**Hand-over note: hand winch for trailer posts**

I visited a trailer builder who fits winches for drawing boats and small vehicles aboard. Owners also use them for workshop lifts. They want a bolt-down, hand-cranked wire rope winch. Their worry is the owner who lets go of the crank: the load must stay where it is, winding in or lowering. It will never carry people.

- **Volume:** 30,000 a year. Middle of the market, and buyers compare prices.
- **Pull:** 1,000 kg on the first rope layer, held without bending anything for good. Both hands are acceptable here.
- **Lifting:** 500 kg on the first layer, with at most 160 N at the hand. Lowering runs are up to 1.5 m.
- **Letting go while winding:** the crank runs back 20° at most.
- **Unloaded rope** must also pay out by the crank.
- **Rope:** their stock 5 mm galvanised 7×19, 10 m long, 16 kN breaking load. At least 7.5 mm of drum flange must stand above the full rope. All of it comes in within 250 crank turns.
- **Mounting:** M10 bolts. The rear row has one hole on the centre line and a pair about it, 68 mm apart on current posts and 60 mm on older ones. Two more holes lie on the centre line, 110 and 138 mm ahead of that row. The foot may cover 205 × 135 mm.
- **Crank:** the foot sits at the post's edge, so the crank may swing below it on one side. Its sweep is limited to 240 mm radius. A gloved hand needs 85 mm of grip.
- **Mass:** 6 kg at most, with rope and hook.
- **Environment:** outdoors all year, with rain, road salt and boat ramps. The load must stay put when everything is wet.

We have presses, lathes, mills, gear cutting, welding, moulding and a paint line. Regular suppliers cover castings, forgings, powder metal, rubber, springs, heat treatment, plating and standard hardware.

The designer's answer:

The pull sets the strength and the lift sets the gearing. 1,000 kg is 9.8 kN. I size the parts for a rated pull of 11.1 kN, or 1,133 kg, because a boat that snags on its rollers will exceed the nominal pull.

I start at the barrel. A 34 mm barrel puts the first rope layer at a radius of 19.5 mm, so the drum sees 11.1 kN × 19.5 mm = 216 Nm. At 500 kg it sees 96 Nm. The crank sweep allows a 200 mm radius, since the arm's end then reaches 218 mm. The grip leans 5° inward, so the hand pushes at about 196 mm. Ten metres take about 56 drum turns in five layers, so 250 crank turns cap the ratio near 4.5. With a sixth added for friction, 160 N at the hand needs at least 3.6. One gear pair of 43 and 11 teeth gives 3.91: 125 N without friction, about 146 N with it, and some 220 turns.

A 50 mm barrel would be kinder to the rope. It raises the torque by 55/39, so the same 160 N needs a ratio of just over 5. That is a 56-tooth gear 174 mm across instead of 135 mm, with a frame to match. I keep the small barrel for now. Its tight bend costs the rope strength and life, so it must grow unless a bending test clears it.

**What happens when the hand leaves the crank**

A plain ratchet holds while winding in, but to lower, the user must lift the pawl and hold the whole load on the crank. A worm gear can hold by itself, but a usual ratio of 15 or more takes over 800 turns. I choose a screw-and-disc brake on the crank shaft, where the torque is only 216 × 11/43 = 55 Nm.

The pinion rides on a thread of the shaft. The load screws it toward the crank, and it squeezes a ratchet wheel between two friction linings against a backing plate. Shaft, wheel and pinion then turn as one while a pawl clicks over the wheel. With the hand off, the pawl holds the wheel and the linings hold the pinion. Cranking backward eases the thread, and the linings slip. If the drum runs ahead of the hand, the pinion screws in and clamps again.

The thread angle decides whether this works. With an 18 mm thread of 2 mm lead, the slope is 0.04 against thread friction of about 0.155. It would lock, and the user would have to wrench it open. I use five starts, for a 10 mm lead and a slope of 0.19, which opens by itself. A 20 mm lead would lighten lowering, but the linings would then need a friction coefficient of 0.19 to hold, which is too much to ask of wet ones. With 10 mm they need 0.12, against about 0.4 dry.

The linings are fibre-filled phenolic, 60 mm outside, 38 mm inside and 1.5 mm thick, with a mean radius of 24.9 mm. The clamping force is 55 Nm / (0.4 × 24.9 + 3.0 mm) = 4.2 kN, or 2.5 MPa on the lining. A shoulder on the shaft takes this force, so none reaches the frame. Both linings are bonded into recesses in the wheel. The rim shields the crank side's rubbing face from grease, but the pinion side's stands 0.5 mm proud, so the wheel must grow thicker there.

With no load on the rope, the pinion would simply unscrew. A collar pinned to the shaft stops it after 0.5 mm, or 18°. Their dogs meet side to side, so nothing wedges and the crank can drive rope out. The wheel's 24 teeth catch every 15°.

**Drum and axle**

Barrel and hubs are turned from one thick tube of tempered 25CrMo4, which is warmed to about 200 °C before two 3 mm flanges are welded on. The gear is a hardened ring, riveted to raised spots on the flat flange. These hold it 2 mm off, because the pinion's teeth reach past the gear and should end beside the flange, not in the rope's room. The flange is only 121 mm across, so its rim clears them by 1.5 mm. That leaves the gear's teeth bare on the rope's side, and the label must warn fingers off. The mesh needs a guard too, which the model doesn't have yet. The other flange is dished, and a bolted keeper clamps the rope's end in its hollow.

The drum turns on a hardened 42CrMo4 sleeve, 15 mm outside, which an M12 bolt clamps between the walls. The nut therefore pinches the sleeve and not the drum. The hubs are only 18 mm across, with 1.4 mm of wall at the root. With a straight bore, the bent axle would press on their ends and bend them. I flare the bore by 1° toward each end, starting 2 mm inside the thick spigots, so the load enters there. The bent axle leans about 0.5°, or 0.0087, from the bore to either side of that edge. For steel on steel this means a mean pressure of 0.0087 × 115 GPa / 2 = 500 MPa. S355 would bed in, as it yields at 355 MPa; the tempered tube yields at 600 MPa. The flare's price is a hard-worked axle. With gear force and preload, I estimate that bolt and sleeve use over nine tenths of their yield strength at 11.1 kN. The nut must not exceed 20 Nm.

**A frame from one sheet**

Two side plates welded to a base would need a jig to keep four bearing holes in line, 30,000 times a year. I draw a tray from 3.5 mm S355 instead, 185 × 120 mm, with tall walls and an X rib in the floor. The wall holes are pierced after forming and the bush seats reamed in line. The two outer rear holes are slots that take pairs from 60 to 68 mm apart. At 68 mm the bolts stand nearer the walls.

The rope leaves the drum 110 mm above the post. The rated pull thus lifts the rear row with 11.1 kN × 110 mm / 152 mm = 8 kN, and up to 5.7 kN of it rises through one wall. On washers alone, the floor would take a set. I therefore lay a 30 × 12 mm bar of S355 across it, under the heads of the rear bolts, and weld its ends to the walls. With bolts 68 mm apart it bends under 5.7 kN × 22.5 mm = 128 Nm, or 274 MPa beside the slots. At 60 mm it is 151 Nm, or 323 MPa.

**Making and assembling it**

At this volume, press tools pay for the flanges, gear, pawl, pressure washer, saddle clip and keeper. The ratchet wheel is pressed from powder and sintered, which forms teeth and recesses without cutting. Shaft, backing plate, pinion, collar, barrel and bushes are turned. The bolt plate is sawn from flat bar, bevelled and milled. The pinion is hobbed, brazed to its pressure washer and case hardened at the toothed end. Pawl pivot, grip spindle and rivets are cold headed, and the grip is moulded in polypropylene. Rope, hook, hook block, bolts, nuts, clips and spring pin are bought.

The bolt plate is welded in before the bush seats are reamed and the frame is painted. The drum is welded, riveted and coated. The bushes are pressed into the walls. The shaft enters from the crank side and takes backing plate, wheel, pinion and collar in turn. With the brake shut, a gauge sets the collar 18° from the pinion's dog, and the shaft is drilled through the collar's hole. No thread start then has to be cut in phase with a dog. Circlip, pawl pivot, spring and pawl follow. The rope is clamped and wound on, the drum is set in mesh and bolted, and the crank goes on last.

**Against the brief**

- **1,000 kg pull, nothing bent for good:** not shown yet, to be tested. At 11.1 kN the barrel's bore has 500 of 600 MPa and the bolt plate 274 of 355 MPa. Right at the flare's edge the pressure rises above its mean, so the peak must be worked out, the edge rounded if it yields, and the test must look for a mark there. Axle and hook have under a tenth in hand at 11.1 kN. So has the bolt plate at the older 60 mm bolt spacing, which is to be tested too.
- **Rope strength:** 16 kN is only 1.6 times the pull, and 3.3 times the 500 kg lift. The buyer must say whether 1.6 is enough. Lifting rules commonly ask for four or five. For lifting, the rope must run through a side-opening hook block and back to a fixed eye, which its own hook takes. Each fall then takes 2.45 kN; the rope's 16 kN is 6.5 times that, and the hook's 11.8 kN 4.8 times. A block rated for at least 500 kg is packed loose with every winch and may add 0.45 kg. The label allows lifting only with it. Neither block nor label is in the model so far.
- **Hand force at 500 kg:** 146 N on a single fall is a thin margin that rests on the friction. Through the block, the only lift allowed, the rope carries half: about 73 N plus the sheave's friction, so 160 N is met. On the full drum the same load takes more than twice that. The full pull takes about 292 N, with the second hand laid over the first.
- **Run-back:** 15° between teeth, of 20° allowed; what the pawl's fall adds is to be measured.
- **Paying out unloaded:** met, through the dogs.
- **Lowering 1.5 m:** the load gives 4.9 kN × 1.5 m = 7.4 kJ, and the hand adds about 0.7 of that. Together they warm about half a kilogram of steel by some 50 K, once the heat has spread. The thin backing plate gets much hotter meanwhile: its half of the heat would warm its 50 g by over 200 K if none flowed off. It must be thickened unless that flow is shown to be enough. This is to be tested; repeated runs need pauses.
- **Rope room:** met for the wound layers. Loosely wound rope reaches about 97 mm across, leaving 12 mm below the edge of the smaller, 121 mm flange. The last part-turn on top leaves only 6.8 mm of the 7.5 mm asked, and the pressed eye and the hook stand higher. Flange and gear must therefore grow, and further still if the buyer counts eye and hook.
- **Crank turns:** met, about 220.
- **Foot and holes:** met, 185 × 120 mm with all five holes.
- **Crank sweep and grip:** the sweep is met, 218 of 240 mm. The grip is 96 mm long, but with 75 mm between its end collars, a gloved hand lies partly on them. The outer collar houses the spindle's head and can't shorten much, so the grip must grow 10 mm longer to give it 85 mm between them.
- **Mass:** about 5.5 kg estimated, and up to the full 6 kg with the block; to be weighed with it, the guard and the thickened parts, and lightened elsewhere if it passes 6 kg.
- **Wet holding and salt:** to be tested. Blackened steel and 8 µm of plain zinc would soon rust on a boat ramp. The bushes are therefore bronze, the backing plate is hardened stainless steel, and both shaft and pawl clips and the spring pin are stainless too. All plated parts, bought ones included, get zinc-nickel. Its friction may differ from zinc's, so the test must also show that the brake thread still opens by itself. Paint doesn't reach under the bolt plate, and rust may start there, so its edges must be sealed. Stainless steel conducts heat less well, so the lowering test must be run with this backing plate.
- **Price:** not costed.

One service limit remains. As the linings wear, the pinion follows them toward the crank, and wheel and linings must be renewed after 1 mm of wear together. A missed renewal could drop the load. The crank's free travel grows from 18° to 54° by then, and the label must make that the owner's check. Teeth that ended flush with the gear would lose half their mesh over the full 2 × 1.5 mm of lining, so they reach 3.3 mm past it at first. The brake thread has 4 mm of travel before the pinion meets a shoulder of the shaft, where nothing would clamp. Whether bare steel reaches the needed 0.12 when wet is to be tested.

Release waits for the changes named above and for the tests of the pull, of the rope's bending, of wet holding and of lowering.

design.py (build123d, millimetres) builds the pieces and their assembly, and ends with product, the parts list, where each made piece names the folder of its shop programs. Its other words: bodies: what moves as one, the first standing still; joins: how the copies of a body hold; joints: a tree, each at 0 in the pose drawn; holds_by: the pair that keeps a setting, or hand, or load; flexible: thin and springy; stops: copies that meet at the end of a range; couples: gears, screws, belts and cables; followers: pushed along until they touch; springs: their two ends; cables: drawn only; order: each copy with the way it comes from, and how far; show: about six seconds of the product at work; stands: false if it is held, hung or bolted down; mounted: what a wall, door or bench holds; in_place: wound, tied or threaded where it sits; carries: the load of its use; yearly: how many are made in a year; spec: the ratings, loads, sizes and flows of such a product; lead: screwed in along its way. Part 1 of 2:

FILE: design.py
"""Hand winch with a screw-and-disc load brake: 1133 kg pull, 10 m of 5 mm wire rope."""
from math import acos, asin, atan2, cos, degrees, hypot, pi, radians, sin, sqrt, tan

from build123d import *


# Gears
MODULE, PRESSURE_ANGLE = 3, 20
GEAR_TEETH, GEAR_T, GEAR_THINNING = 43, 6, 0.3
GEAR_BORE = 74
PINION_TEETH, PINION_SHIFT, PINION_THINNING = 11, 0.6, 0.1
PINION_D = 41.6  # the tips are turned back to a land of 0.4 modules
CENTRES = MODULE * ((GEAR_TEETH + PINION_TEETH) / 2 + PINION_SHIFT)

# Frame
WIDTH, SHEET, LIP = 120, 3.5, 13
LENGTH = 185
CORNER_R, FLOOR_R, PEAK_R = 10, 8, 16
WALL_X = WIDTH / 2 - SHEET
LIP_DIP = ((37, LIP), (46.5, LIP - 1.5), (56, LIP))  # x, z: the lips fall beside each corner
AXLE = Vector(39, 91)  # y, z
PEAK = AXLE - Vector(5, 0)  # ahead of the axle, for metal on the side that the rope pulls to
MESH_ANGLE = -31
SHAFT = AXLE + Vector(CENTRES, 0).rotate(Axis.Z, MESH_ANGLE)
SHOULDER_Z, SHOULDER_R = 92, 20  # rear corner of the walls
RIB_Y, RIB_SPAN, RIB_RUN, RIB_TOP, RIB_H, RIB_SLOPE, RIB_R = 90, 50, 94, 2, 2.5, 30, 3.5
BOLT_HOLE, BOLT_ACROSS, BOLT_ALONG, REAR_ROW, SLOT_PLAY = 10.5, 60, 110, 160, 4  # for M10 bolts
FRONT_HOLE = 22  # on flat floor, ahead of the rib
BOLT_PLATE, BOLT_PLATE_BEVEL = (WIDTH - 2 * SHEET - 1, 30, 12), FLOOR_R - SHEET  # flat bar under the rear bolts' heads; the bevels clear the floor's bends
AXLE_D, AXLE_PITCH, AXLE_PLAY, AXLE_HEAD = 12, 1.75, 0.2, (19, 7.5)
AXLE_L, AXLE_THREAD_L = 135, 36  # DIN 931 M12, in the first stock length that passes the nut's nylon
SLEEVE_D, SLEEVE_WALL = 15, 1.4  # the nut, at 20 Nm, clamps both walls on this sleeve, and the drum turns on it

# Drum
HUB_D, HUB_R, HUB_BORE = 18, 1.2, SLEEVE_D + AXLE_PLAY
HUB_X = (0.3 - WALL_X, WALL_X - 0.7)  # end play for the powder coat and for a sleeve that is sawn short
FLARE_ANGLE, FLARE_IN = 1, 2  # the bore opens toward each end from inside the spigot, so that the bent axle bears there and spares the thin hub
BARREL_D, SPIGOT_D, SPIGOT_L = 34, 28, 13.5
BARREL_L, FLANGE_T, FLANGE_D, FLANGE_BORE = 66.5, 3, 121, SPIGOT_D + 0.2  # the flat flange's rim passes inside the pinion's tips
DISH_FLAT_R, DISH_ANGLE, DISH_BEND_R, DISH_D, DISH_H = 53, 37, 25, 132, 12
SPOT_D, SPOT_H = 13, 2
RIVETS, RIVET_R, RIVET_D, RIVET_HOLE = 6, 50, 6, 6.2
RIVET_HEAD, RIVET_TAIL, RIVET_GRIP = (11, 3.2), (9.5, 1.6), GEAR_T + FLANGE_T
GEAR_X = -38.5
FLANGE_X = GEAR_X + GEAR_T + SPOT_H
BARREL_X = FLANGE_X + FLANGE_T
DISH_X = BARREL_X + BARREL_L
FLARE_X = (BARREL_X - SPIGOT_L + FLARE_IN, DISH_X + SPIGOT_L - FLARE_IN)
MOUTH_D = [HUB_BORE + 2 * abs(end - start) * tan(radians(FLARE_ANGLE)) for start, end in zip(FLARE_X, HUB_X)]

# Rope
ROPE_D, PACK_R, PACK_TURNS = 5, 46, 12
STRANDS, STRAND_D, STRAND_R, LAY = 6, 1.8, 1.9, 34
PACK_X = (BARREL_X + 1.25 + ROPE_D / 2, DISH_X - ROPE_D / 2 - 0.1)
ROPE_HOLE, ROPE_HOLE_D = Vector(6, 25), 9  # through the dished flange
KEEPER_R, KEEPER_SPREAD, KEEPER_HOLE = 30.5, 6.5, 6.6
KEEPER = dict(length=18, inside=21, depth=5.7, t=2, r=1.6)  # its lips stay clear of the flange, so it squeezes the rope
KEEPER_X = DISH_X + FLANGE_T + ROPE_D + KEEPER["t"]
FERRULE_AT, FERRULE_L, FERRULE_WALL = Vector(0, 53.5, 13), 18, 2.4
HOOK_ANGLE, HOOK_AT, HOOK_RING, HOOK_BAR = 25, Vector(54, 21, 7), 9.5, 8
HOOK_PLACE = Rot(Z=HOOK_ANGLE) * Pos(HOOK_AT) * Rot(Y=90)
LATCH_AT, LATCH_L, LATCH_ANGLE, LATCH_OPENS = Vector(5, -16.5), 19, -62, 47

# Shaft and brake, from the crank inward
SHAFT_D, JOURNAL_D, PLAY = 15, 22, 0.1
SEAT_D, FLATS, SQUARE = 19, 10, 19.1
END_PLAY = 0.5  # of the near bush between backing plate and circlip, whose sizes stray by 0.35 in all
NEAR_BUSH = dict(bore=JOURNAL_D, seat=26, flange=28, flange_t=1.5, length=7.5)
FAR_BUSH = dict(bore=SHAFT_D, seat=24, flange=27, flange_t=3, length=10.5)
BUSH_TIGHT = 0.09  # a fitting pin keeps the bore at size as the bush is pressed in
SHAFT_CLIP = dict(groove=21, t=1.2, wide=2.8, lug=4.2, lug_w=4, gap=3.6, hole=2)  # DIN 471 22 x 1.2
PLATE_HUB, PLATE_T, FILLET = 28, 5, 0.8
PLATE_ROOT, PLATE_RIM = 3.3, 1.8  # the thickness of its flange, which lies in the wheel
DISC_D, DISC_BORE, DISC_T = 60, 38, 1.5  # 2.5 MPa at the rated pull
WHEEL_TEETH, WHEEL_R, WHEEL_ROOT, WHEEL_T, WHEEL_LAND = 24, 38, 33.5, 6, 4.5
RECESS_D, RECESS, RECESS_CHAMFER, WEB_T = DISC_D + 1.5, 3, 0.5, 2  # the linings lie sunk in both faces, out of the way of oil and grease
THREAD_D, LEAD, STARTS, THREAD_DEPTH, THREAD_TIP = 18, 10, 5, 1.25, 0.65  # Tr18 x 10 (P2), right hand: too steep to lock itself
WASHER_T, WASHER_SEAT = 2.3, (26, 2)  # ground from 2.5 mm sheet; it sits on a spigot of the pinion
PINION_T, PINION_L, PINION_BORE, NUT_START = 13, 32, 16, 13  # a plain bore under the teeth, the thread in the hub
WEAR_TRAVEL = 4  # from the closed brake to the shaft's shoulder: more than both linings
THREAD_LEAD_IN, RELIEF_L, RELIEF_R = (SEAT_D - PINION_BORE) / 2, 7, 1.5
RELEASE, DOG_H = 0.5, 4  # after this travel, dogs on pinion and collar meet side to side, with their ends still free
COLLAR_D, COLLAR_HEAD, COLLAR_NECK, COLLAR_L = 24, 8, 20, 40
PIN_D, PIN_L, PIN_AT = 4, COLLAR_NECK, 34  # at the collar's far end, where the shaft bends little
BACK_OFF = 360 * RELEASE / LEAD
PLATE_X = -WALL_X + NEAR_BUSH["flange_t"] + END_PLAY
WEB_X = PLATE_X + PLATE_T + DISC_T
WHEEL_X = WEB_X - RECESS
WASHER_X = WEB_X + WEB_T + DISC_T
PINION_X = WASHER_X + WASHER_T
RELIEF_X = PINION_X + NUT_START - WEAR_TRAVEL
THREAD_X = (RELIEF_X + RELIEF_L, PINION_X + PINION_L - DOG_H)
COLLAR_SIDE = [(COLLAR_NECK, COLLAR_L), (COLLAR_NECK, COLLAR_HEAD + 2), (COLLAR_D, COLLAR_HEAD), (COLLAR_D, 0)]
COLLAR_X = THREAD_X[1] + 2 * RELEASE
PIN_X = COLLAR_X + PIN_AT
CLIP_X = -WALL_X - NEAR_BUSH["length"] - 0.05 - SHAFT_CLIP["t"]
CRANK_END, FAR_END = -94, WALL_X + FAR_BUSH["length"] - 0.5

# Pawl, in a frame whose +y runs through the face of the tooth that it holds
PAWL_ANGLE, PAWL_AT, PAWL_BOSS = -40, Vector(36, 38.5), 11
PIVOT = SHAFT + PAWL_AT.rotate(Axis.Z, PAWL_ANGLE)
PIVOT_D, PIVOT_HEX, PIVOT_THREAD, PIVOT_STUD, PIVOT_TIP = 10, 14, 8, 14, 8.5  # a spanner holds it by the hexagon
PAWL_T, PAWL_BACK = 5, 8
PAWL_CLIP = (8, 16, 1)  # DIN 6799: groove, outside, thickness
PAWL_X = WHEEL_X + (WHEEL_T - PAWL_T) / 2
PIVOT_GAP = PAWL_X + WALL_X
PAWL_CLIP_Z = PIVOT_GAP + PAWL_T + 0.3
WIRE, COIL_R, COIL_PITCH, COIL_TURNS, LEG, WIRE_BEND = 1, 9, 1.4, 3, 19, 2
SPRING_TURN = PAWL_ANGLE + 180 - degrees(asin((PAWL_BACK + WIRE / 2) / hypot(COIL_R, LEG)) - atan2(LEG, COIL_R))  # one leg lies on the pawl's back
SPRING_HOLE = PIVOT + Vector(COIL_R - (SHEET - WIRE) / 2, LEG).rotate(Axis.Z, SPRING_TURN)

# Holes in the walls: centre, diameter, side
WALL_HOLES = [(AXLE, AXLE_D + AXLE_PLAY, -1), (AXLE, AXLE_D + AXLE_PLAY, 1), (SHAFT, NEAR_BUSH["seat"], -1), (SHAFT, FAR_BUSH["seat"], 1),
              (PIVOT, PIVOT_THREAD + 0.2, -1), (SPRING_HOLE, SHEET, -1)]

# Crank
CRANK_R, CRANK_ANGLE, CRANK_X = 200, 46.5, -72
ARM_W, ARM_T, ARM_HEEL, ARM_TIP, ARM_BEND_R = 21, 5, 16, 18, 8
ARM_KNEE, ARM_SLANT, ARM_ANGLE, ARM_LEAN = 25, 31, 39, 5
SADDLE = dict(length=33, inside=ARM_W + 0.2, depth=7.5, t=2.5, r=2)
ARM_BEVEL = 1.3  # clears the saddle's bends, so that its lips lie on the arm's edges and share the torque
ARM_X = CRANK_X - SADDLE["t"]
GRIP_L, GRIP_BELLY, GRIP_NECK, GRIP_COLLAR, GRIP_COLLAR_L = 96, 26.5, 20, 24.5, 10.5
GRIP_FLOOR, GRIP_CORE, GRIP_RECESS = 3, 15.8, 8
SPINDLE_D, SPINDLE_HEAD, SPINDLE_SOCKET = 12, (19, 6), (8, 4)
SPINDLE_THREAD, SPINDLE_STUD = 8, 17
SPINDLE_L = GRIP_L - GRIP_RECESS + 1
ELBOW = Vector(ARM_KNEE + ARM_SLANT * cos(radians(ARM_ANGLE)), 0, -ARM_T / 2 - ARM_SLANT * sin(radians(ARM_ANGLE)))
ARM_REACH = (CRANK_R - ELBOW.X) / cos(radians(ARM_LEAN))
ARM_EYE = Pos(ELBOW) * Rot(Y=ARM_LEAN) * Pos(ARM_REACH, 0, 0)

# The shaft's steps as (diameter, z), from each end up to the wide journal, and its grooves as (diameter, from z, to z)
CRANK_THREAD, CRANK_PITCH, CRANK_SEAT = 12, 1.75, 17  # its nut is tightened to 40 Nm
NUT_X, JOURNAL_X, SEAT_X = ARM_X - ARM_T + 0.4, CLIP_X - 1.6, PLATE_X + PLATE_T - 0.2
NARROW_D, PILOT_D, WIDE_D = SHAFT_D - PLAY, SEAT_D - PLAY, JOURNAL_D - PLAY
THREAD_END = (THREAD_D - NARROW_D) / 2
CRANK_SIDE = [(CRANK_THREAD - 2.4, CRANK_END), (CRANK_THREAD, CRANK_END + 1.2), (CRANK_THREAD, NUT_X), (CRANK_SEAT, NUT_X),
              (CRANK_SEAT, JOURNAL_X), (WIDE_D - 0.6, JOURNAL_X), (WIDE_D, JOURNAL_X + 0.3)]
FAR_SIDE = [(NARROW_D - 2, FAR_END), (NARROW_D, FAR_END - 1), (NARROW_D, THREAD_X[1]), (THREAD_D, THREAD_X[1] - THREAD_END),
            (THREAD_D, RELIEF_X + 2), (PILOT_D, RELIEF_X + 1), (PILOT_D, SEAT_X), (WIDE_D, SEAT_X)]
NUT_RELIEF = (CRANK_THREAD - 2.6, NUT_X - 2.7, NUT_X)
BRAKE_RELIEF = (THREAD_D - 2 * THREAD_DEPTH - 0.2, RELIEF_X, THREAD_X[0])  # with round corners
CLIP_GROOVE = (SHAFT_CLIP["groove"], CLIP_X - 0.05, CLIP_X + SHAFT_CLIP["t"] + 0.05)

BASE = (Align.CENTER, Align.CENTER, Align.MIN)


def polar(r, angle, z=0):
    return Vector(r * cos(radians(angle)), r * sin(radians(angle)), z)


def across(centre, x, turn=0):
    """A place on an axis that runs across the frame: the piece's z points to +x."""
    return Location(Plane.YZ) * Pos(centre.X, centre.Y, x) * Rot(Z=turn)


def turned(*outline):
    """A solid of revolution about z from (diameter, z) points."""
    with BuildPart() as part:
        with BuildSketch(Plane.XZ):
            with BuildLine():
                Polyline([(d / 2, z) for d, z in outline], close=True)
            make_face()
        revolve(axis=Axis.Z)
    return part.part


def ring(outside, bore, height):
    with BuildPart() as part:
        with BuildSketch():
            Circle(outside / 2)
            Circle(bore / 2, mode=Mode.SUBTRACT)
        extrude(amount=height)
    return part.part


def keyed_hole(d, wide, high):
    """A round hole with flats."""
    with BuildSketch() as hole:
        Circle(d / 2)
        Rectangle(wide, high, mode=Mode.INTERSECT)
    return hole.sketch


def rib(inset):
    """The floor's X and the bar that closes its rear end, at the underside or, with inset = SHEET, at the top."""
    crest = RIB_TOP / 2 + inset * tan(radians(RIB_SLOPE / 2))
    foot = crest + RIB_H / tan(radians(RIB_SLOPE))
    with BuildSketch(Plane.XZ) as half:
        Polygon((0, -1), (foot + 3, -1), (foot + 3, 0), (foot, 0), (crest, RIB_H), (0, RIB_H), align=None)
        fillet(half.vertices().sort_by_distance((crest, RIB_H))[0], RIB_R + inset)
        fillet(half.vertices().sort_by_distance((foot, 0))[0], RIB_R + SHEET - inset)
    corners = [Vector(x * RIB_SPAN / 2, RIB_Y + y * RIB_RUN / 2, inset) for x, y in ((-1, -1), (1, 1), (-1, 1), (1, -1))]
    with BuildPart() as part:
        for a, b in zip(corners, corners[1:]):
            for start, end in ((a, b), (b, a)):
                extrude(Pos(start) * Rot(Z=degrees(atan2((end - start).Y, (end - start).X)) - 90) * half.sketch, amount=(end - start).length, dir=(end - start).normalized())
        for corner in corners:
            revolve(Pos(corner) * half.sketch, Axis(corner, (0, 0, 1)))
    return part.part


def tray(inset):
    """The drawn shape of the frame: its outside, or with inset = SHEET the room within."""
    with BuildPart() as part:
        with BuildSketch(Plane.XY.offset(inset)):
            with Locations((0, LENGTH / 2)):
                RectangleRounded(WIDTH - 2 * inset, LENGTH - 2 * inset, CORNER_R - inset)
        extrude(amount=AXLE.Y + PEAK_R + 5)
        fillet(part.edges().group_by(Axis.Z)[0], FLOOR_R - inset)
        add(rib(inset), mode=Mode.SUBTRACT)
    return part.part


def wall_outline():
    """The side view of the frame, in y and z."""
    foot, shoulder = Vector(CORNER_R + 1, LIP), Vector(LENGTH - CORNER_R - 1, SHOULDER_Z)
    leans = [degrees(atan2((p - PEAK).Y, (p - PEAK).X) + way * acos(PEAK_R / (p - PEAK).length)) for p, way in ((foot, -1), (shoulder, 1))]
    front, back = (PEAK + polar(PEAK_R, a) for a in leans)
    with BuildSketch() as side:
        with BuildLine():
            Polyline(front, foot, (0, LIP), (0, 0), (LENGTH, 0), (LENGTH, LIP), (shoulder.X, LIP), shoulder, back)
            RadiusArc(back, front, -PEAK_R)
        make_face()
        fillet(side.vertices().sort_by_distance(shoulder)[0], SHOULDER_R)
        fillet([v for v in side.vertices() if v.Y == LIP and 0 < v.X < LENGTH], SHEET)
    return side.sketch


def floor_holes():
    with BuildSketch() as holes:
        with Locations((-(BOLT_ACROSS + SLOT_PLAY) / 2, REAR_ROW), ((BOLT_ACROSS + SLOT_PLAY) / 2, REAR_ROW)):
            SlotCenterToCenter(SLOT_PLAY, BOLT_HOLE)
        with Locations((0, REAR_ROW), (0, REAR_ROW - BOLT_ALONG), (0, FRONT_HOLE)):
            Circle(BOLT_HOLE / 2)
    return holes.sketch


def half_turns(points, way):
    """A coil about z through points that lie by turns on +x and -x; way 1 runs anticlockwise."""
    with BuildLine() as coil:
        for k, (a, b) in enumerate(zip(points, points[1:])):
            TangentArc(a, b, tangent=(0, way * (-1) ** k, 0))
    return coil.edges()


def spring_path():
    """The pawl spring's wire, about the pivot: out of the wall, round the collar, over the pawl's back."""
    coil = [polar(COIL_R, 180 * k, WIRE + COIL_PITCH * k / 2) for k in range(2 * COIL_TURNS + 1)]
    near, far = coil[0] + Vector(0, LEG), coil[-1] - Vector(0, LEG)
    with BuildLine() as path:
        FilletPolyline(near - Vector(0, 0, SHEET + WIRE), near, coil[0], radius=WIRE_BEND)
        add(half_turns(coil, -1))
        FilletPolyline(coil[-1], far, far + Vector(0, 0, PAWL_T + 1), radius=WIRE_BEND)
    return path.wire()


def make_frame():
    with BuildPart() as frame:
        add(tray(0))
        add(tray(SHEET), mode=Mode.SUBTRACT)
        extrude(Plane.YZ * wall_outline(), amount=WIDTH, both=True, mode=Mode.INTERSECT)
        with BuildSketch(Plane.XZ):
            with BuildLine():
                ThreePointArc(*LIP_DIP)
                Line(LIP_DIP[0], LIP_DIP[-1])
            make_face()
            mirror(about=Plane.YZ)
        extrude(amount=-LENGTH, mode=Mode.SUBTRACT)
        extrude(floor_holes(), amount=SHEET, mode=Mode.SUBTRACT)
        for centre, d, side in WALL_HOLES:
            with Locations(across(centre, side * WALL_X)):
                Cylinder(d / 2, 3 * SHEET, mode=Mode.SUBTRACT)
    return frame.part


def make_bolt_plate():
    """A bar across the floor, which carries the walls' lift to the rear bolts."""
    with BuildPart() as plate:
        with Locations((0, REAR_ROW, 0)):
            Box(*BOLT_PLATE, align=BASE)
        chamfer(plate.edges().filter_by(Axis.Y).group_by(Axis.Z)[0], BOLT_PLATE_BEVEL)
        extrude(floor_holes(), amount=BOLT_PLATE[2], dir=(0, 0, 1), mode=Mode.SUBTRACT)
    return plate.part


def bush(bore, seat, flange, flange_t, length):
    seat += BUSH_TIGHT
    return turned((bore, -flange_t), (flange, -flange_t), (flange, 0), (seat, 0), (seat, length - 0.3), (seat - 0.4, length - 0.3), (seat - 1, length), (bore, length))


def make_near_bush():
    return bush(**NEAR_BUSH)


def make_far_bush():
    return bush(**FAR_BUSH)


def gear_outline(teeth, shift, thinning, outside):
    """Involute teeth, the first centred on +x."""
    alpha, pitch_r = radians(PRESSURE_ANGLE), MODULE * teeth / 2
    base, root, tip = pitch_r * cos(alpha), pitch_r + MODULE * (shift - 1.25), outside / 2
    half = (MODULE * (pi / 2 + 2 * shift * tan(alpha)) - thinning) / (2 * pitch_r) + tan(alpha) - alpha
    low = max(base, root)
    flank = [(r, degrees(half - tan(acos(base / r)) + acos(base / r))) for r in (low + (tip - low) * (k / 6) ** 1.5 for k in range(7))]
    with BuildSketch() as outline:
        with BuildLine():
            for k in range(teeth):
                mid, step = 360 * k / teeth, 360 / teeth
                for way in (-1, 1):
                    Spline([polar(r, mid + way * a) for r, a in flank])
                    if root < base:
                        Line(polar(root, mid + way * flank[0][1]), polar(base, mid + way * flank[0][1]))
                RadiusArc(polar(tip, mid - flank[-1][1]), polar(tip, mid + flank[-1][1]), -tip)
                RadiusArc(polar(root, mid + flank[0][1]), polar(root, mid + step - flank[0][1]), -root)
        make_face()
        fillet([v for v in outline.vertices() if Vector(v).length < root + 0.01], 0.3 * MODULE)
    return outline.sketch


def make_drum_gear():
    with BuildPart() as gear:
        with BuildSketch():
            add(gear_outline(GEAR_TEETH, 0, GEAR_THINNING, MODULE * (GEAR_TEETH + 2)))
            Circle(GEAR_BORE / 2, mode=Mode.SUBTRACT)
            with PolarLocations(RIVET_R, RIVETS):
                Circle(RIVET_HOLE / 2, mode=Mode.SUBTRACT)
        extrude(amount=GEAR_T)
    return gear.part


def make_flat_flange():
    with BuildPart() as flange:
        add(ring(FLANGE_D, FLANGE_BORE, FLANGE_T))
        with PolarLocations(RIVET_R, RIVETS):  # raised spots, which hold the gear off the flange
            spot = turned((0, 0), (SPOT_D + 2 * SPOT_H, 0), (SPOT_D, -SPOT_H), (0, -SPOT_H))
            add(spot)
            add(Pos(Z=FLANGE_T) * spot, mode=Mode.SUBTRACT)
            Hole(RIVET_HOLE / 2)
    return flange.part

def dish_form(inset, back):
    """What lies between the level z = back and the dish's rope side or, with inset = FLANGE_T, its hollow side."""
    knee = Vector(DISH_FLAT_R - inset * tan(radians(DISH_ANGLE / 2)), inset)
    with BuildPart() as form:
        with BuildSketch(Plane.XZ):
            with BuildLine():
                face = FilletPolyline((0, inset), knee, knee + polar(2 * DISH_H, DISH_ANGLE), radius=DISH_BEND_R - inset)
                Polyline(face @ 1, ((face @ 1).X, back), (0, back), (0, inset))
            make_face()
        revolve(axis=Axis.Z)
    return form.part


def dish_holes():
    with BuildSketch() as holes:
        with Locations(ROPE_HOLE):
            Circle(ROPE_HOLE_D / 2)
        with Locations((KEEPER_R, 0)):
            RectangleRounded(6.8, 6.8, 0.5)  # the neck of a DIN 603 M6 bolt
        Circle(FLANGE_BORE / 2)
    return holes.sketch


def make_dished_flange():
    with BuildPart() as flange:
        Cylinder(DISH_D / 2, DISH_H, align=BASE)
        fillet(flange.edges().sort_by(Axis.Z)[-1], 0.5)
        add([dish_form(0, -DISH_H), dish_form(FLANGE_T, 2 * DISH_H)], mode=Mode.SUBTRACT)
        extrude(dish_holes(), amount=FLANGE_T, dir=(0, 0, 1), mode=Mode.SUBTRACT)
    return flange.part


def make_barrel():
    """Barrel and hubs are one length of thick tube: the rated pull would crush a thin one, and bend it beside the gear."""
    with BuildPart() as barrel:
        for d, start, length in ((HUB_D, HUB_X[0], HUB_X[1] - HUB_X[0]), (SPIGOT_D, BARREL_X - SPIGOT_L, BARREL_L + 2 * SPIGOT_L), (BARREL_D, BARREL_X, BARREL_L)):
            with Locations((0, 0, start)):
                Cylinder(d / 2, length, align=BASE)
        fillet(barrel.edges().filter_by(GeomType.CIRCLE).group_by(SortBy.RADIUS)[0].sort_by(Axis.Z)[1:3], HUB_R)
        add(turned((0, HUB_X[0]), (MOUTH_D[0], HUB_X[0]), (HUB_BORE, FLARE_X[0]), (HUB_BORE, FLARE_X[1]), (MOUTH_D[1], HUB_X[1]), (0, HUB_X[1])), mode=Mode.SUBTRACT)
    return barrel.part


def make_axle_sleeve():
    return ring(SLEEVE_D, SLEEVE_D - 2 * SLEEVE_WALL, 2 * WALL_X)


def rivet_head():
    with BuildPart() as head:
        with Locations((0, 0, RIVET_GRIP)):
            Cylinder(RIVET_HEAD[0] / 2, RIVET_HEAD[1], align=BASE)
        fillet(head.edges().sort_by(Axis.Z)[-1], 0.8)
    return head.part

def make_rivet():
    with BuildPart() as rivet:
        with Locations((0, 0, -RIVET_TAIL[1])):
            Cylinder(RIVET_TAIL[0] / 2, RIVET_TAIL[1], align=BASE)
        fillet(rivet.edges().sort_by(Axis.Z)[0], 0.8)
        Cylinder(RIVET_D / 2, RIVET_GRIP, align=BASE)
        add(rivet_head())
    return rivet.part


def thread_grooves(root_r, way, start, end, phase):
    """The grooves of the brake thread from z = start to end; they open outward (way 1) or inward (-1)."""
    top, spread = root_r + way * (THREAD_DEPTH + 0.1), THREAD_TIP / 2 + (THREAD_DEPTH + 0.1) * tan(radians(15))
    with BuildPart() as groove:
        with BuildSketch(Plane.XZ):
            with BuildLine():
                Polyline((root_r, -THREAD_TIP / 2), (top, -spread), (top, spread), (root_r, THREAD_TIP / 2), close=True)
            make_face()
        with BuildLine():
            Helix(LEAD, LEAD, root_r)
        sweep(is_frenet=True)
    return [Pos(Z=start - LEAD / 4 + LEAD * k) * Rot(Z=phase + 360 * s / STARTS) * groove.part for k in range(int((end - start) / LEAD + 1.4)) for s in range(STARTS)]


def make_pinion_shaft():
    floor, start, end = BRAKE_RELIEF
    with BuildPart() as shaft:
        add(turned((0, CRANK_END), *CRANK_SIDE, *FAR_SIDE[::-1], (0, FAR_END)))
        with BuildSketch(Plane.XZ):
            with Locations((floor / 2 + RELIEF_L, (start + end) / 2)):
                RectangleRounded(2 * RELIEF_L, RELIEF_L, RELIEF_R)
        revolve(axis=Axis.Z, mode=Mode.SUBTRACT)
        for groove in thread_grooves(THREAD_D / 2 - THREAD_DEPTH, 1, *THREAD_X, 0):
            add(groove, mode=Mode.SUBTRACT)
        for floor, start, end in (NUT_RELIEF, CLIP_GROOVE):
            add(Pos(Z=start) * ring(JOURNAL_D, floor, end - start), mode=Mode.SUBTRACT)
        for (start, end), wide, high in (((CRANK_END, CRANK_X), JOURNAL_D, FLATS), ((PLATE_X, PLATE_X + PLATE_T), SQUARE, SQUARE)):
            with BuildSketch(Plane.XY.offset(start)):
                Circle(JOURNAL_D)
                Rectangle(wide, high, mode=Mode.SUBTRACT)
            extrude(amount=end - start, mode=Mode.SUBTRACT)
        with Locations(Plane.YZ * Pos(0, PIN_X)):
            Hole(PIN_D / 2)
    return shaft.part


def round_dog():
    """What is milled from the end of a hub, above z = 0, to leave a dog in the first quadrant."""
    with BuildPart() as waste:
        Cylinder(COLLAR_D, DOG_H, align=BASE)
        Box(COLLAR_D, COLLAR_D, DOG_H, align=Align.MIN, mode=Mode.SUBTRACT)
    return waste.part


def make_pinion():
    (spigot, spigot_l), nut_end = WASHER_SEAT, PINION_L - DOG_H
    phase = 180 / STARTS + 360 * (PINION_X + NUT_START - THREAD_X[0]) / LEAD + CRANK_ANGLE - PINION_TURN
    with BuildPart() as pinion:
        extrude(gear_outline(PINION_TEETH, PINION_SHIFT, PINION_THINNING, PINION_D), amount=PINION_T, dir=(0, 0, 1))
        add(turned((0, -spigot_l), (spigot, -spigot_l), (spigot, 0), (COLLAR_D, 0), (COLLAR_D, PINION_L), (0, PINION_L)))
        fillet(pinion.edges().filter_by(GeomType.CIRCLE).filter_by(lambda e: e.is_closed and e.radius == COLLAR_D / 2).sort_by(Axis.Z)[0], FILLET)
        add(turned((0, -spigot_l), (SEAT_D, -spigot_l), (SEAT_D, NUT_START), (PINION_BORE, NUT_START + THREAD_LEAD_IN),
                   (PINION_BORE, nut_end - THREAD_LEAD_IN), (SEAT_D, nut_end), (SEAT_D, PINION_L), (0, PINION_L)), mode=Mode.SUBTRACT)
        for groove in thread_grooves(PINION_BORE / 2 + THREAD_DEPTH, -1, NUT_START, nut_end, phase):
            add(groove, mode=Mode.SUBTRACT)
        add(Pos(Z=nut_end) * round_dog(), mode=Mode.SUBTRACT)
    return pinion.part


def make_stop_collar():
    with BuildPart() as collar:
        add(turned((SHAFT_D, 0), *COLLAR_SIDE[::-1], (SHAFT_D, COLLAR_L)))
        add(Pos(Z=DOG_H) * FLIP * round_dog(), mode=Mode.SUBTRACT)
        with Locations(Plane.YZ * Pos(0, PIN_AT)):
            Hole(PIN_D / 2)
    return collar.part


def plate_hole():
    return keyed_hole(JOURNAL_D + 0.1, SQUARE + 0.1, SQUARE + 0.1)


def make_backing_plate():
    with BuildPart() as plate:
        add(turned((0, 0), (PLATE_HUB, 0), (PLATE_HUB, PLATE_T - PLATE_ROOT), (DISC_D, PLATE_T - PLATE_RIM), (DISC_D, PLATE_T), (0, PLATE_T)))
        fillet(plate.edges().filter_by(GeomType.CIRCLE).sort_by(Axis.Z)[1], FILLET)
        extrude(plate_hole(), amount=PLATE_T, dir=(0, 0, 1), mode=Mode.SUBTRACT)
    return plate.part


def make_friction_disc():
    return ring(DISC_D, DISC_BORE, DISC_T)


def make_pressure_washer():
    return ring(DISC_D, WASHER_SEAT[0] + 0.15, WASHER_T)


def make_ratchet_wheel():
    step = 360 / WHEEL_TEETH
    tooth = [(WHEEL_ROOT, 0), (WHEEL_R, 0), (WHEEL_R, WHEEL_LAND), (WHEEL_ROOT, step - WHEEL_LAND)]
    with BuildPart() as wheel:
        with BuildSketch() as flat:
            Polygon([polar(r, k * step + a) for k in range(WHEEL_TEETH) for r, a in tooth], align=None)
            fillet(flat.vertices(), 0.8)
        extrude(amount=WHEEL_T)
        Cylinder(RECESS_D / 2, RECESS, align=BASE, mode=Mode.SUBTRACT)
        with BuildSketch(Plane.XY.offset(WHEEL_T)):
            Circle(RECESS_D / 2)
        extrude(amount=RECESS + WEB_T - WHEEL_T, taper=6, mode=Mode.SUBTRACT)
        chamfer(wheel.edges().filter_by(GeomType.CIRCLE).filter_by(lambda e: e.is_closed).sort_by(Axis.Z)[1:3], RECESS_CHAMFER)
        Hole((SEAT_D + 0.1) / 2)
    return wheel.part


def make_pawl():
    back = PAWL_AT.Y + PAWL_BACK
    nose = [(0, WHEEL_ROOT + 0.05), (2.4, WHEEL_ROOT - 0.05), (7, WHEEL_R + 0.3), (PAWL_AT.X, WHEEL_R - 3), (PAWL_AT.X, back), (10, back), (0, WHEEL_R + 4)]
    with BuildPart() as pawl:
        with BuildSketch() as flat:
            with Locations(-PAWL_AT):
                Polygon(nose, align=None)
            Circle(PAWL_BOSS)
            fillet([v for v in flat.vertices() if v.Y + PAWL_AT.Y < WHEEL_ROOT + 1 and v.X < -PAWL_BOSS], 0.9)
            fillet([v for v in flat.vertices() if v.Y + PAWL_AT.Y > WHEEL_ROOT + 2 and abs(v.Y) > 0.01], 3)
            Circle(PIVOT_D / 2 + 0.1, mode=Mode.SUBTRACT)
        extrude(amount=PAWL_T)
    return pawl.part


def make_pawl_pivot():
    groove, top = PAWL_CLIP_Z + PAWL_CLIP[2] + 0.05, PIVOT_GAP + PIVOT_TIP
    with BuildPart() as pivot:
        add(turned((0, -PIVOT_STUD), (PIVOT_THREAD, -PIVOT_STUD), (PIVOT_THREAD, 0), (PIVOT_D, 0), (PIVOT_D, PAWL_CLIP_Z), (PAWL_CLIP[0], PAWL_CLIP_Z),
                   (PAWL_CLIP[0], groove), (PIVOT_D, groove), (PIVOT_D, top - 0.5), (PIVOT_D - 1, top), (0, top)))
        add(hexagon(PIVOT_HEX, PIVOT_GAP))
    return pivot.part


def wire_along(path, d):
    with BuildPart() as wire:
        with BuildSketch(Plane(path @ 0, z_dir=path % 0)):
            Circle(d / 2)
        sweep(path=path)
    return wire.part


def make_pawl_spring():
    return wire_along(spring_path(), WIRE)


def channel(length, inside, depth, t, r, hole):
    """A short U of sheet along x; its back lies on z = 0 and its lips point to -z."""
    with BuildPart() as part:
        with BuildSketch(Plane.YZ):
            for inset, mode in ((0, Mode.ADD), (t, Mode.SUBTRACT)):
                with Locations((0, -depth)):
                    RectangleRounded(inside + 2 * (t - inset), 2 * (depth - inset), r + t - inset, mode=mode)
        extrude(amount=length / 2, both=True)
        split(bisect_by=Plane.XY.offset(-depth))
        extrude(hole, amount=t, dir=(0, 0, -1), mode=Mode.SUBTRACT)
    return part.part


def crank_hole():
    return keyed_hole(CRANK_SEAT + 0.2, JOURNAL_D, FLATS + 0.2)


def make_saddle_clip():
    return channel(**SADDLE, hole=crank_hole())


def make_rope_keeper():
    return channel(**KEEPER, hole=Circle(KEEPER_HOLE / 2))


def make_crank_arm():
    tip = (ARM_EYE * Pos(ARM_TIP, 0, 0)).position
    with BuildPart() as arm:
        with BuildSketch(Plane.XZ):
            with BuildLine():
                FilletPolyline((-ARM_HEEL, -ARM_T / 2), (ARM_KNEE, -ARM_T / 2), (ELBOW.X, ELBOW.Z), (tip.X, tip.Z), radius=ARM_BEND_R + ARM_T / 2)
            trace(line_width=ARM_T)
        extrude(amount=ARM_W / 2, both=True)
        corners = arm.edges().filter_by(lambda e: abs(e.length - ARM_T) < 0.01).sort_by(Axis.X)
        fillet(corners[:2], ARM_T / 2)
        fillet(arm.edges().filter_by(lambda e: abs(e.length - ARM_T) < 0.01).sort_by(Axis.X)[-2:], ARM_W / 2 - 0.5)
        with BuildSketch(Plane.YZ):
            with Locations((-ARM_W / 2, 0), (ARM_W / 2, 0)):
                RegularPolygon(ARM_BEVEL, 4)
        extrude(amount=2 * ARM_KNEE, both=True, mode=Mode.SUBTRACT)
        extrude(crank_hole(), amount=ARM_T, dir=(0, 0, -1), mode=Mode.SUBTRACT)
        with Locations(ARM_EYE):
            Cylinder(SPINDLE_THREAD / 2 + 0.1, 2 * ARM_T, mode=Mode.SUBTRACT)
    return arm.part


def grip_core():
    """The grip's hollow: a bearing at the arm, a drafted core, and a recess that runs on the spindle's head."""
    bore, step, recess = SPINDLE_D + 0.3, GRIP_L - GRIP_RECESS, SPINDLE_HEAD[0] + 0.3
    wide = GRIP_CORE + 2 * (step - GRIP_FLOOR) * tan(radians(0.5))
    with BuildPart() as core:
        add(turned((0, 0), (bore, 0), (bore + 0.1, GRIP_FLOOR), (GRIP_CORE, GRIP_FLOOR), (wide, step), (recess, step), (recess + 0.2, GRIP_L), (0, GRIP_L)))
        fillet(core.edges().filter_by(GeomType.CIRCLE).filter_by(lambda e: round(2 * e.radius, 3) in (GRIP_CORE, recess)), 0.8)
    return core.part


def grip_outside():
    half = [(GRIP_COLLAR, 0), (GRIP_COLLAR, GRIP_COLLAR_L), (GRIP_NECK, GRIP_COLLAR_L + 2)]
    with BuildPart() as grip:
        add(turned((0, 0), *half, (GRIP_BELLY, GRIP_L / 2), *[(d, GRIP_L - z) for d, z in half[::-1]], (0, GRIP_L)))
        fillet(grip.edges().filter_by(GeomType.CIRCLE).filter_by(lambda e: e.radius < GRIP_BELLY / 2 - 0.1), 1.5)
    return grip.part


def make_grip():
    with BuildPart() as grip:
        add(grip_outside())
        add(grip_core(), mode=Mode.SUBTRACT)
    return grip.part


def make_grip_spindle():
    head, top = SPINDLE_HEAD[0], SPINDLE_L + SPINDLE_HEAD[1]
    with BuildPart() as spindle:
        add(turned((0, -SPINDLE_STUD), (SPINDLE_THREAD, -SPINDLE_STUD), (SPINDLE_THREAD, 0), (SPINDLE_D, 0), (SPINDLE_D, SPINDLE_L), (head, SPINDLE_L), (head, top - 0.5), (head - 1, top), (0, top)))
        with BuildSketch(Plane.XY.offset(top)):
            RegularPolygon(SPINDLE_SOCKET[0] / 2, 6, major_radius=False)
        extrude(amount=-SPINDLE_SOCKET[1], mode=Mode.SUBTRACT)
    return spindle.part


def hexagon(flats, height):
    with BuildPart() as part:
        with BuildSketch():
            RegularPolygon(flats / 2, 6, major_radius=False)
        extrude(amount=height)
        edge = 0.06 * flats
        add(turned((0, 0), (flats, 0), (1.2 * flats, edge), (1.2 * flats, height - edge), (flats, height), (0, height)), mode=Mode.INTERSECT)
    return part.part


# Bought parts


def make_axle_bolt():
    with BuildPart() as bolt:
        add(turned((0, -AXLE_L), (AXLE_D - 2, -AXLE_L), (AXLE_D, 1 - AXLE_L), (AXLE_D, 0), (0, 0)))
        add(hexagon(*AXLE_HEAD))
    return bolt.part


def nut(d, flats, height, locking=0):
    """A hexagon nut; locking is its height over the nylon insert's collar."""
    with BuildPart() as part:
        add(hexagon(flats, height))
        if locking:
            Cylinder(flats / 2 - 0.2, locking, align=BASE)
            fillet(part.edges().sort_by(Axis.Z)[-1], d / 6)
        Hole(d / 2)
    return part.part


def make_keeper_nut():
    with BuildPart() as part:
        add(nut(6, 10, 6))
        add(turned((6, 0), (14.2, 0), (14.2, 1.1), (9, 2), (6, 2)))
    return part.part


def make_keeper_bolt():
    with BuildPart() as bolt:
        with Locations((0, 0, 3.5 - 10.9)):
            Sphere(10.9)
        split(bisect_by=Plane.XY)
        with Locations(Rot(X=180)):
            Box(6, 6, 4, align=BASE)
            Cylinder(3, 16, align=BASE)
    return bolt.part


def e_clip(groove, outside, t):
    with BuildPart() as clip:
        add(ring(outside, groove, t))
        with BuildSketch():
            Polygon((0, -0.4 * groove), (outside, -0.55 * groove), (outside, 0.55 * groove), (0, 0.4 * groove), align=None)
        extrude(amount=t, mode=Mode.SUBTRACT)
    return clip.part


def circlip(groove, t, wide, lug, lug_w, gap, hole):
    inner, beside = groove / 2, (gap + lug_w) / 2
    down = sqrt((inner + lug - hole) ** 2 - beside**2)
    with BuildPart() as clip:
        with BuildSketch():
            with Locations((0, 0.2 * wide)):
                Circle(inner + 0.8 * wide)
            Rectangle(gap + 2 * lug_w, inner + lug, align=(Align.CENTER, Align.MAX))
            Circle(inner + lug, mode=Mode.INTERSECT)
            Circle(inner, mode=Mode.SUBTRACT)
            Rectangle(gap, groove, align=(Align.CENTER, Align.MAX), mode=Mode.SUBTRACT)
            with Locations((-beside, -down), (beside, -down)):
                Circle(hole / 2, mode=Mode.SUBTRACT)
        extrude(amount=t)
    return clip.part


def make_spring_pin():
    with BuildPart() as pin:
        with Locations((0, 0, -PIN_L / 2)):
            Cylinder(PIN_D / 2, PIN_L)
            chamfer(pin.edges().filter_by(GeomType.CIRCLE), 0.7, 0.3)
            Cylinder(PIN_D / 2 - 0.8, PIN_L, mode=Mode.SUBTRACT)
        with Locations((0, -PIN_D / 2, -PIN_L / 2)):
            Box(0.6, PIN_D, PIN_L, mode=Mode.SUBTRACT)
    return pin.part


def top_layer():
    """The rope's line round the top layer, up to the ferrule, through the hook's ring and back into the ferrule."""
    (left, right), raised = PACK_X, PACK_R + ROPE_D + 0.2
    turns = [polar(PACK_R, 180 * k, left + (right - left) * k / (2 * PACK_TURNS)) for k in range(2 * PACK_TURNS)] + [polar(raised, 0, right)]
    live, dead = (FERRULE_AT + Vector(0, 0, way * (ROPE_D / 2 + 0.02)) for way in (1, -1))
    along, loop = Vector(FERRULE_L / 2 + 4, 0, 0), (HOOK_BAR + ROPE_D) / 2 + 0.3
    eye = [(HOOK_PLACE * Pos(0, HOOK_RING + y * loop, z * loop)).position for y, z in ((-1, -1.3), (-1, 1.02), (1.02, 1.02))]
    with BuildLine() as line:
        add(half_turns(turns, 1))
        rise = TangentArc(turns[-1], polar(raised, 100, right - ROPE_D), tangent=(0, 1, 0))
        FilletPolyline(rise @ 1, rise @ 1 + (rise % 1) * 11, live - Vector(20, 3, 0), live - along, live + along, *eye, dead + along, dead - 0.6 * along, radius=loop)
    return line.wire()


def make_rope():
    inner, far, outside = KEEPER_R - KEEPER_SPREAD, KEEPER_R + KEEPER_SPREAD, DISH_X + FLANGE_T + ROPE_D / 2
    with BuildLine() as anchor:  # out through the dished flange and round the keeper bolt
        FilletPolyline(ROPE_HOLE + Vector(0, 0, PACK_X[1] - 3), ROPE_HOLE + Vector(0, 0, outside),
                       (inner, 13, outside), (inner, -17, outside), (far, -17, outside), (far, 12, outside), radius=4.5)
    with BuildPart() as rope:
        add(Pos(Z=BARREL_X + 1.8) * ring(2 * PACK_R - 1, BARREL_D, BARREL_L - 5.5))
        add(wire_along(top_layer(), ROPE_D))
        add(wire_along(anchor.wire(), ROPE_D))
    return rope.part


def strands():
    """The outer strands of the rope's top layer, in a right-hand lay, with four points to a twist."""
    line, side = across(AXLE, 0) * top_layer(), Vector(STRAND_R, 0, 0)
    steps, paths = round(4 * line.length / LAY), [[] for _ in range(STRANDS)]
    for step in range(steps + 1):
        centre, heading = line @ (step / steps), line % (step / steps)
        side = heading.cross(side).normalized() * STRAND_R
        for k, path in enumerate(paths):
            out = side.rotate(Axis((0, 0, 0), heading), 360 * k / STRANDS)
            path.append(["drum", *([round(c, 2) for c in v] for v in (centre + out, (heading + heading.cross(out) * 2 * pi / LAY).normalized()))])
    return paths

def make_ferrule():
    with BuildPart() as ferrule:
        with BuildSketch(Plane.ZY):
            SlotCenterToCenter(ROPE_D, ROPE_D + 2 * FERRULE_WALL)
        extrude(amount=FERRULE_L / 2, both=True)
        fillet(ferrule.edges().filter_by(lambda e: abs(e.center().X) > 1), 1.5)
        with BuildSketch(Plane.ZY):
            SlotCenterToCenter(ROPE_D, ROPE_D)
        extrude(amount=FERRULE_L, both=True, mode=Mode.SUBTRACT)
    return ferrule.part


def make_hook():
    spine = Edge.make_spline([Vector(p) for p in [(0, -HOOK_RING), (-6, -21), (-17, -35), (-16, -51), (0, -58.5), (14, -52), (17, -40), (19, -29)]])
    with BuildPart() as hook:
        for k, (wide, thick) in enumerate([(7, 7), (13, 9.5), (18, 11), (20, 14), (19, 15), (16, 13), (13, 11), (11, 9), (8, 7), (5, 5)]):
            with BuildSketch(Plane(spine @ (k / 9), x_dir=(spine % (k / 9)).cross(Vector(0, 0, 1)), z_dir=spine % (k / 9))):
                Ellipse(wide / 2, thick / 2)
        loft()
        Torus(HOOK_RING, HOOK_BAR / 2)
        with Locations(LATCH_AT):
            Cylinder(3.5, 5)
            Cylinder(1.3, 10, mode=Mode.SUBTRACT)
    return hook.part


def make_hook_latch():
    """A sprung finger that is forked round the hook's lug and riveted through it."""
    with BuildPart() as latch:
        with BuildSketch():
            SlotCenterPoint((LATCH_L / 2, 0), (0, 0), 4)
        extrude(amount=4.5, both=True)
        Cylinder(6, 7.4, mode=Mode.SUBTRACT)
        Cylinder(1.25, 9)
    return latch.part


# The pinion's dog stands BACK_OFF short of the collar's, and the drum's teeth stand in mesh with the pinion's.
PINION_TURN = CRANK_ANGLE + 180 - BACK_OFF
DRUM_TURN = MESH_ANGLE + (4.5 * 360 + (MESH_ANGLE + 180 - PINION_TURN) * PINION_TEETH) / GEAR_TEETH
GRIP_PLACE = across(SHAFT, ARM_X, CRANK_ANGLE) * ARM_EYE * Rot(X=180)
SPRING_PLACE = across(PIVOT, -WALL_X, SPRING_TURN)
LATCH_PLACE = across(AXLE, 0) * HOOK_PLACE * Pos(LATCH_AT) * Rot(Z=LATCH_ANGLE)
FLIP = Rot(X=180)

if __name__ == "__main__":
    disc, rivet, lock_nut = make_friction_disc(), make_rivet(), nut(12, 19, 8.5, 12)

    assembly = Compound(children=[
        Location() * make_frame(),  # Frame-1
        Pos(Z=SHEET) * make_bolt_plate(),  # Bolt plate-1
        across(SHAFT, -WALL_X) * FLIP * make_near_bush(),  # Near bush-1
        across(SHAFT, WALL_X) * make_far_bush(),  # Far bush-1
        across(AXLE, -WALL_X) * make_axle_sleeve(),  # Axle sleeve-1
        across(AXLE, -WIDTH / 2, 5) * FLIP * make_axle_bolt(),  # Axle bolt-1
        across(AXLE, WIDTH / 2, 30) * lock_nut,  # Lock nut-1
        across(AXLE, FLANGE_X, DRUM_TURN) * make_flat_flange(),  # Flat flange-1
        across(AXLE, 0) * make_barrel(),  # Barrel-1
        across(AXLE, DISH_X) * make_dished_flange(),  # Dished flange-1
        across(AXLE, GEAR_X, DRUM_TURN) * make_drum_gear(),  # Drum gear-1
        *[across(AXLE, GEAR_X, DRUM_TURN) * place * rivet for place in PolarLocations(RIVET_R, RIVETS)],  # Rivet
        across(AXLE, DISH_X) * Pos(KEEPER_R, 0) * FLIP * make_keeper_bolt(),  # Keeper bolt-1
        across(AXLE, KEEPER_X) * Pos(KEEPER_R, 0) * Rot(Z=90) * make_rope_keeper(),  # Rope keeper-1
        across(AXLE, KEEPER_X) * Pos(KEEPER_R, 0) * make_keeper_nut(),  # Keeper nut-1
        across(AXLE, 0) * make_rope(),  # Rope-1
        across(AXLE, 0) * Pos(FERRULE_AT) * make_ferrule(),  # Ferrule-1
        across(AXLE, 0) * HOOK_PLACE * make_hook(),  # Hook-1
        LATCH_PLACE * make_hook_latch(),  # Hook latch-1
        across(SHAFT, 0, CRANK_ANGLE) * make_pinion_shaft(),  # Pinion shaft-1
        across(SHAFT, PLATE_X, CRANK_ANGLE) * make_backing_plate(),  # Backing plate-1
        *[across(SHAFT, x) * disc for x in (WEB_X - DISC_T, WEB_X + WEB_T)],  # Friction disc
        across(SHAFT, WHEEL_X, PAWL_ANGLE + 90) * make_ratchet_wheel(),  # Ratchet wheel-1
        across(SHAFT, WASHER_X) * make_pressure_washer(),  # Pressure washer-1
        across(SHAFT, PINION_X, PINION_TURN) * make_pinion(),  # Pinion-1
        across(SHAFT, COLLAR_X, CRANK_ANGLE) * make_stop_collar(),  # Stop collar-1
        across(SHAFT, PIN_X, CRANK_ANGLE) * Rot(Y=90) * Pos(Z=PIN_L / 2) * make_spring_pin(),  # Spring pin-1
        across(SHAFT, CLIP_X, 90) * circlip(**SHAFT_CLIP),  # Shaft clip-1
        across(PIVOT, -WALL_X) * make_pawl_pivot(),  # Pawl pivot-1
        across(PIVOT, -WIDTH / 2) * FLIP * nut(8, 13, 6, 8),  # Pivot nut-1
        SPRING_PLACE * make_pawl_spring(),  # Pawl spring-1
        across(PIVOT, PAWL_X, PAWL_ANGLE) * make_pawl(),  # Pawl-1
        across(PIVOT, PAWL_CLIP_Z - WALL_X, -90) * e_clip(*PAWL_CLIP),  # Pawl clip-1
        across(SHAFT, CRANK_X, CRANK_ANGLE) * make_saddle_clip(),  # Saddle clip-1
        across(SHAFT, ARM_X, CRANK_ANGLE) * make_crank_arm(),  # Crank arm-1
        across(SHAFT, ARM_X - ARM_T, 5) * FLIP * lock_nut,  # Lock nut-2
        GRIP_PLACE * Pos(Z=ARM_T / 2) * make_grip_spindle(),  # Grip spindle-1
        GRIP_PLACE * Pos(Z=ARM_T / 2 + 0.5) * make_grip(),  # Grip-1
        GRIP_PLACE * Pos(Z=-ARM_T / 2) * FLIP * nut(8, 13, 6.8),  # Grip nut-1
    ])


def made(name, material, finish, **more):
    return {name: {"folder": name.lower().replace(" ", "_"), "material": material, "finish": finish, **more}}


def thread(male, d, pitch, start, end):
    return [{"male": male, "d": d, "pitch": pitch, "from": [0, 0, start], "to": [0, 0, end]}]


def at(centre, x):
    return [x, centre.X, centre.Y]


ORANGE, ZINC, STAINLESS = "#ff9500 paint", "zinc steel", "stainless steel"  # all zinc is zinc-nickel plating
ROPE = "winch rope 5 mm x 10 m, galvanised 7 x 19, 16 kN, with pressed eye"
HOOK = "forged eye hook with sprung latch, grade 70, hardened and tempered, 1200 kg pull"
X, LEFT, UP = [1, 0, 0], [-1, 0, 0], [0, 0, 1]
RIVET_COPIES = [f"Rivet-{k + 1}" for k in range(RIVETS)]
PULL = 11100  # newtons, on the first layer
DRUM_TORQUE = PULL * (BARREL_D + ROPE_D) / 2
EASED = 10
DRAWN_BACK = {"Pinion shaft-1": [-88, 0, 0]}


def onto_shaft(copy, x):
    """A piece is slid on from the far end, while the shaft is drawn back; the shaft comes home only after the last"""
    return {"put": [copy], "path": [[-20 - x, 0, 0], [0, 0, 90]], "aside": DRAWN_BACK}


product = {
    "name": "Hand winch with load brake",
    "yearly": 30000,
    "pieces": {
        **made("Frame", "structural steel S355", "#504e5a paint"),
        **made("Bolt plate", "structural steel S355", "#504e5a paint"),
        **made("Near bush", "bronze CuSn8", "bronze"),
        **made("Far bush", "bronze CuSn8", "bronze"),
        **made("Flat flange", "structural steel S355", ORANGE),
        **made("Barrel", "alloy steel 25CrMo4", ORANGE),  # thick tube as sold, quenched and tempered, 600 MPa yield
        **made("Axle sleeve", "alloy steel 42CrMo4", ZINC),  # drawn tube as sold, hardened and tempered to 35 HRC
        **made("Dished flange", "structural steel S355", ORANGE),
        **made("Drum gear", "case-hardening steel 16MnCr5", ORANGE),
        **made("Rivet", "cold-heading steel C10C", ORANGE, set=True),
        **made("Rope keeper", "structural steel S355", ZINC),
        **made("Pinion shaft", "alloy steel 42CrMo4", ZINC, threads=thread(True, CRANK_THREAD, CRANK_PITCH, CRANK_END, NUT_RELIEF[1])),  # bar as sold, 30 HRC
        **made("Backing plate", "stainless steel X39CrMo17-1", STAINLESS),  # hardened and tempered to 40 HRC
        **made("Friction disc", "bakelite", "#2a2522 plastic"),
        **made("Ratchet wheel", "sintered steel", ZINC),
        **made("Pressure washer", "case-hardening steel 16MnCr5", ZINC),
        **made("Pinion", "case-hardening steel 16MnCr5", ZINC),
        **made("Stop collar", "free-cutting steel 11SMnPb30", ZINC),
        **made("Pawl pivot", "bolt steel 23MnB4", ZINC, threads=thread(True, PIVOT_THREAD, 1.25, -PIVOT_STUD, -2)),
        **made("Pawl spring", "stainless spring steel 301", "stainless steel", flexible=True),
        **made("Pawl", "case-hardening steel 16MnCr5", ZINC),
        **made("Saddle clip", "structural steel S355", ZINC),
        **made("Crank arm", "steel C45", ZINC),
        **made("Grip spindle", "bolt steel 23MnB4", ZINC, threads=thread(True, SPINDLE_THREAD, 1.25, -SPINDLE_STUD, -2)),
        **made("Grip", "PP", "#2b2b2d plastic"),
        "Axle bolt": {"bought": "hexagon bolt DIN 931 M12 x 135, class 8.8, zinc-nickel plated", "material": "steel", "finish": ZINC,
                      "threads": thread(True, AXLE_D, AXLE_PITCH, -AXLE_L, AXLE_THREAD_L - AXLE_L)},
        "Lock nut": {"bought": "nylon-insert lock nut DIN 985 M12", "material": "steel", "finish": ZINC, "threads": thread(False, 12, 1.75, 0, 12)},
        "Pivot nut": {"bought": "nylon-insert lock nut DIN 985 M8", "material": "steel", "finish": ZINC, "threads": thread(False, 8, 1.25, 0, 8)},
        "Grip nut": {"bought": "ISO4032 M8"},
        "Keeper nut": {"bought": "serrated flange nut DIN 6923 M6", "material": "steel", "finish": ZINC, "threads": thread(False, 6, 1, 0, 6)},
        "Keeper bolt": {"bought": "carriage bolt M6 x 16, DIN 603, class 8.8, zinc-nickel plated", "material": "steel", "finish": ZINC, "threads": thread(True, 6, 1, -16, -5)},
        "Spring pin": {"bought": "slotted spring pin ISO 8752 4 x 20, heavy duty, martensitic stainless steel, 11.24 kN", "material": "stainless spring steel", "finish": STAINLESS},
        "Shaft clip": {"bought": "shaft circlip DIN 471 22 x 1.2, groove 21 x 1.3, stainless", "material": "stainless spring steel", "finish": STAINLESS, "flexible": True},
        "Pawl clip": {"bought": "retaining washer DIN 6799 8, stainless", "material": "stainless spring steel", "finish": STAINLESS, "flexible": True},
        "Rope": {"bought": ROPE, "material": "steel wire rope", "finish": "galvanised steel", "grams": 950},
        "Ferrule": {"bought": ROPE, "material": "aluminium", "finish": "aluminium"},
        "Hook": {"bought": HOOK, "material": "forged steel", "finish": ZINC},
        "Hook latch": {"bought": HOOK, "material": "steel", "finish": ZINC},
    },
    "bodies": {
        "frame": ["Frame-1"],
        "drum": ["Flat flange-1", "Barrel-1", "Dished flange-1", "Drum gear-1", *RIVET_COPIES, "Keeper bolt-1", "Rope keeper-1", "Keeper nut-1", "Rope-1", "Ferrule-1", "Hook-1"],
        "crank": ["Pinion shaft-1", "Backing plate-1", "Stop collar-1", "Spring pin-1", "Shaft clip-1",
                  "Saddle clip-1", "Crank arm-1", "Lock nut-2", "Grip spindle-1", "Grip nut-1"],
        "pinion": ["Pinion-1", "Pressure washer-1"],
        "wheel": ["Ratchet wheel-1", "Friction disc-1", "Friction disc-2"],
        "pawl": ["Pawl-1"],
        "grip": ["Grip-1"],
        "latch": ["Hook latch-1"],
    },
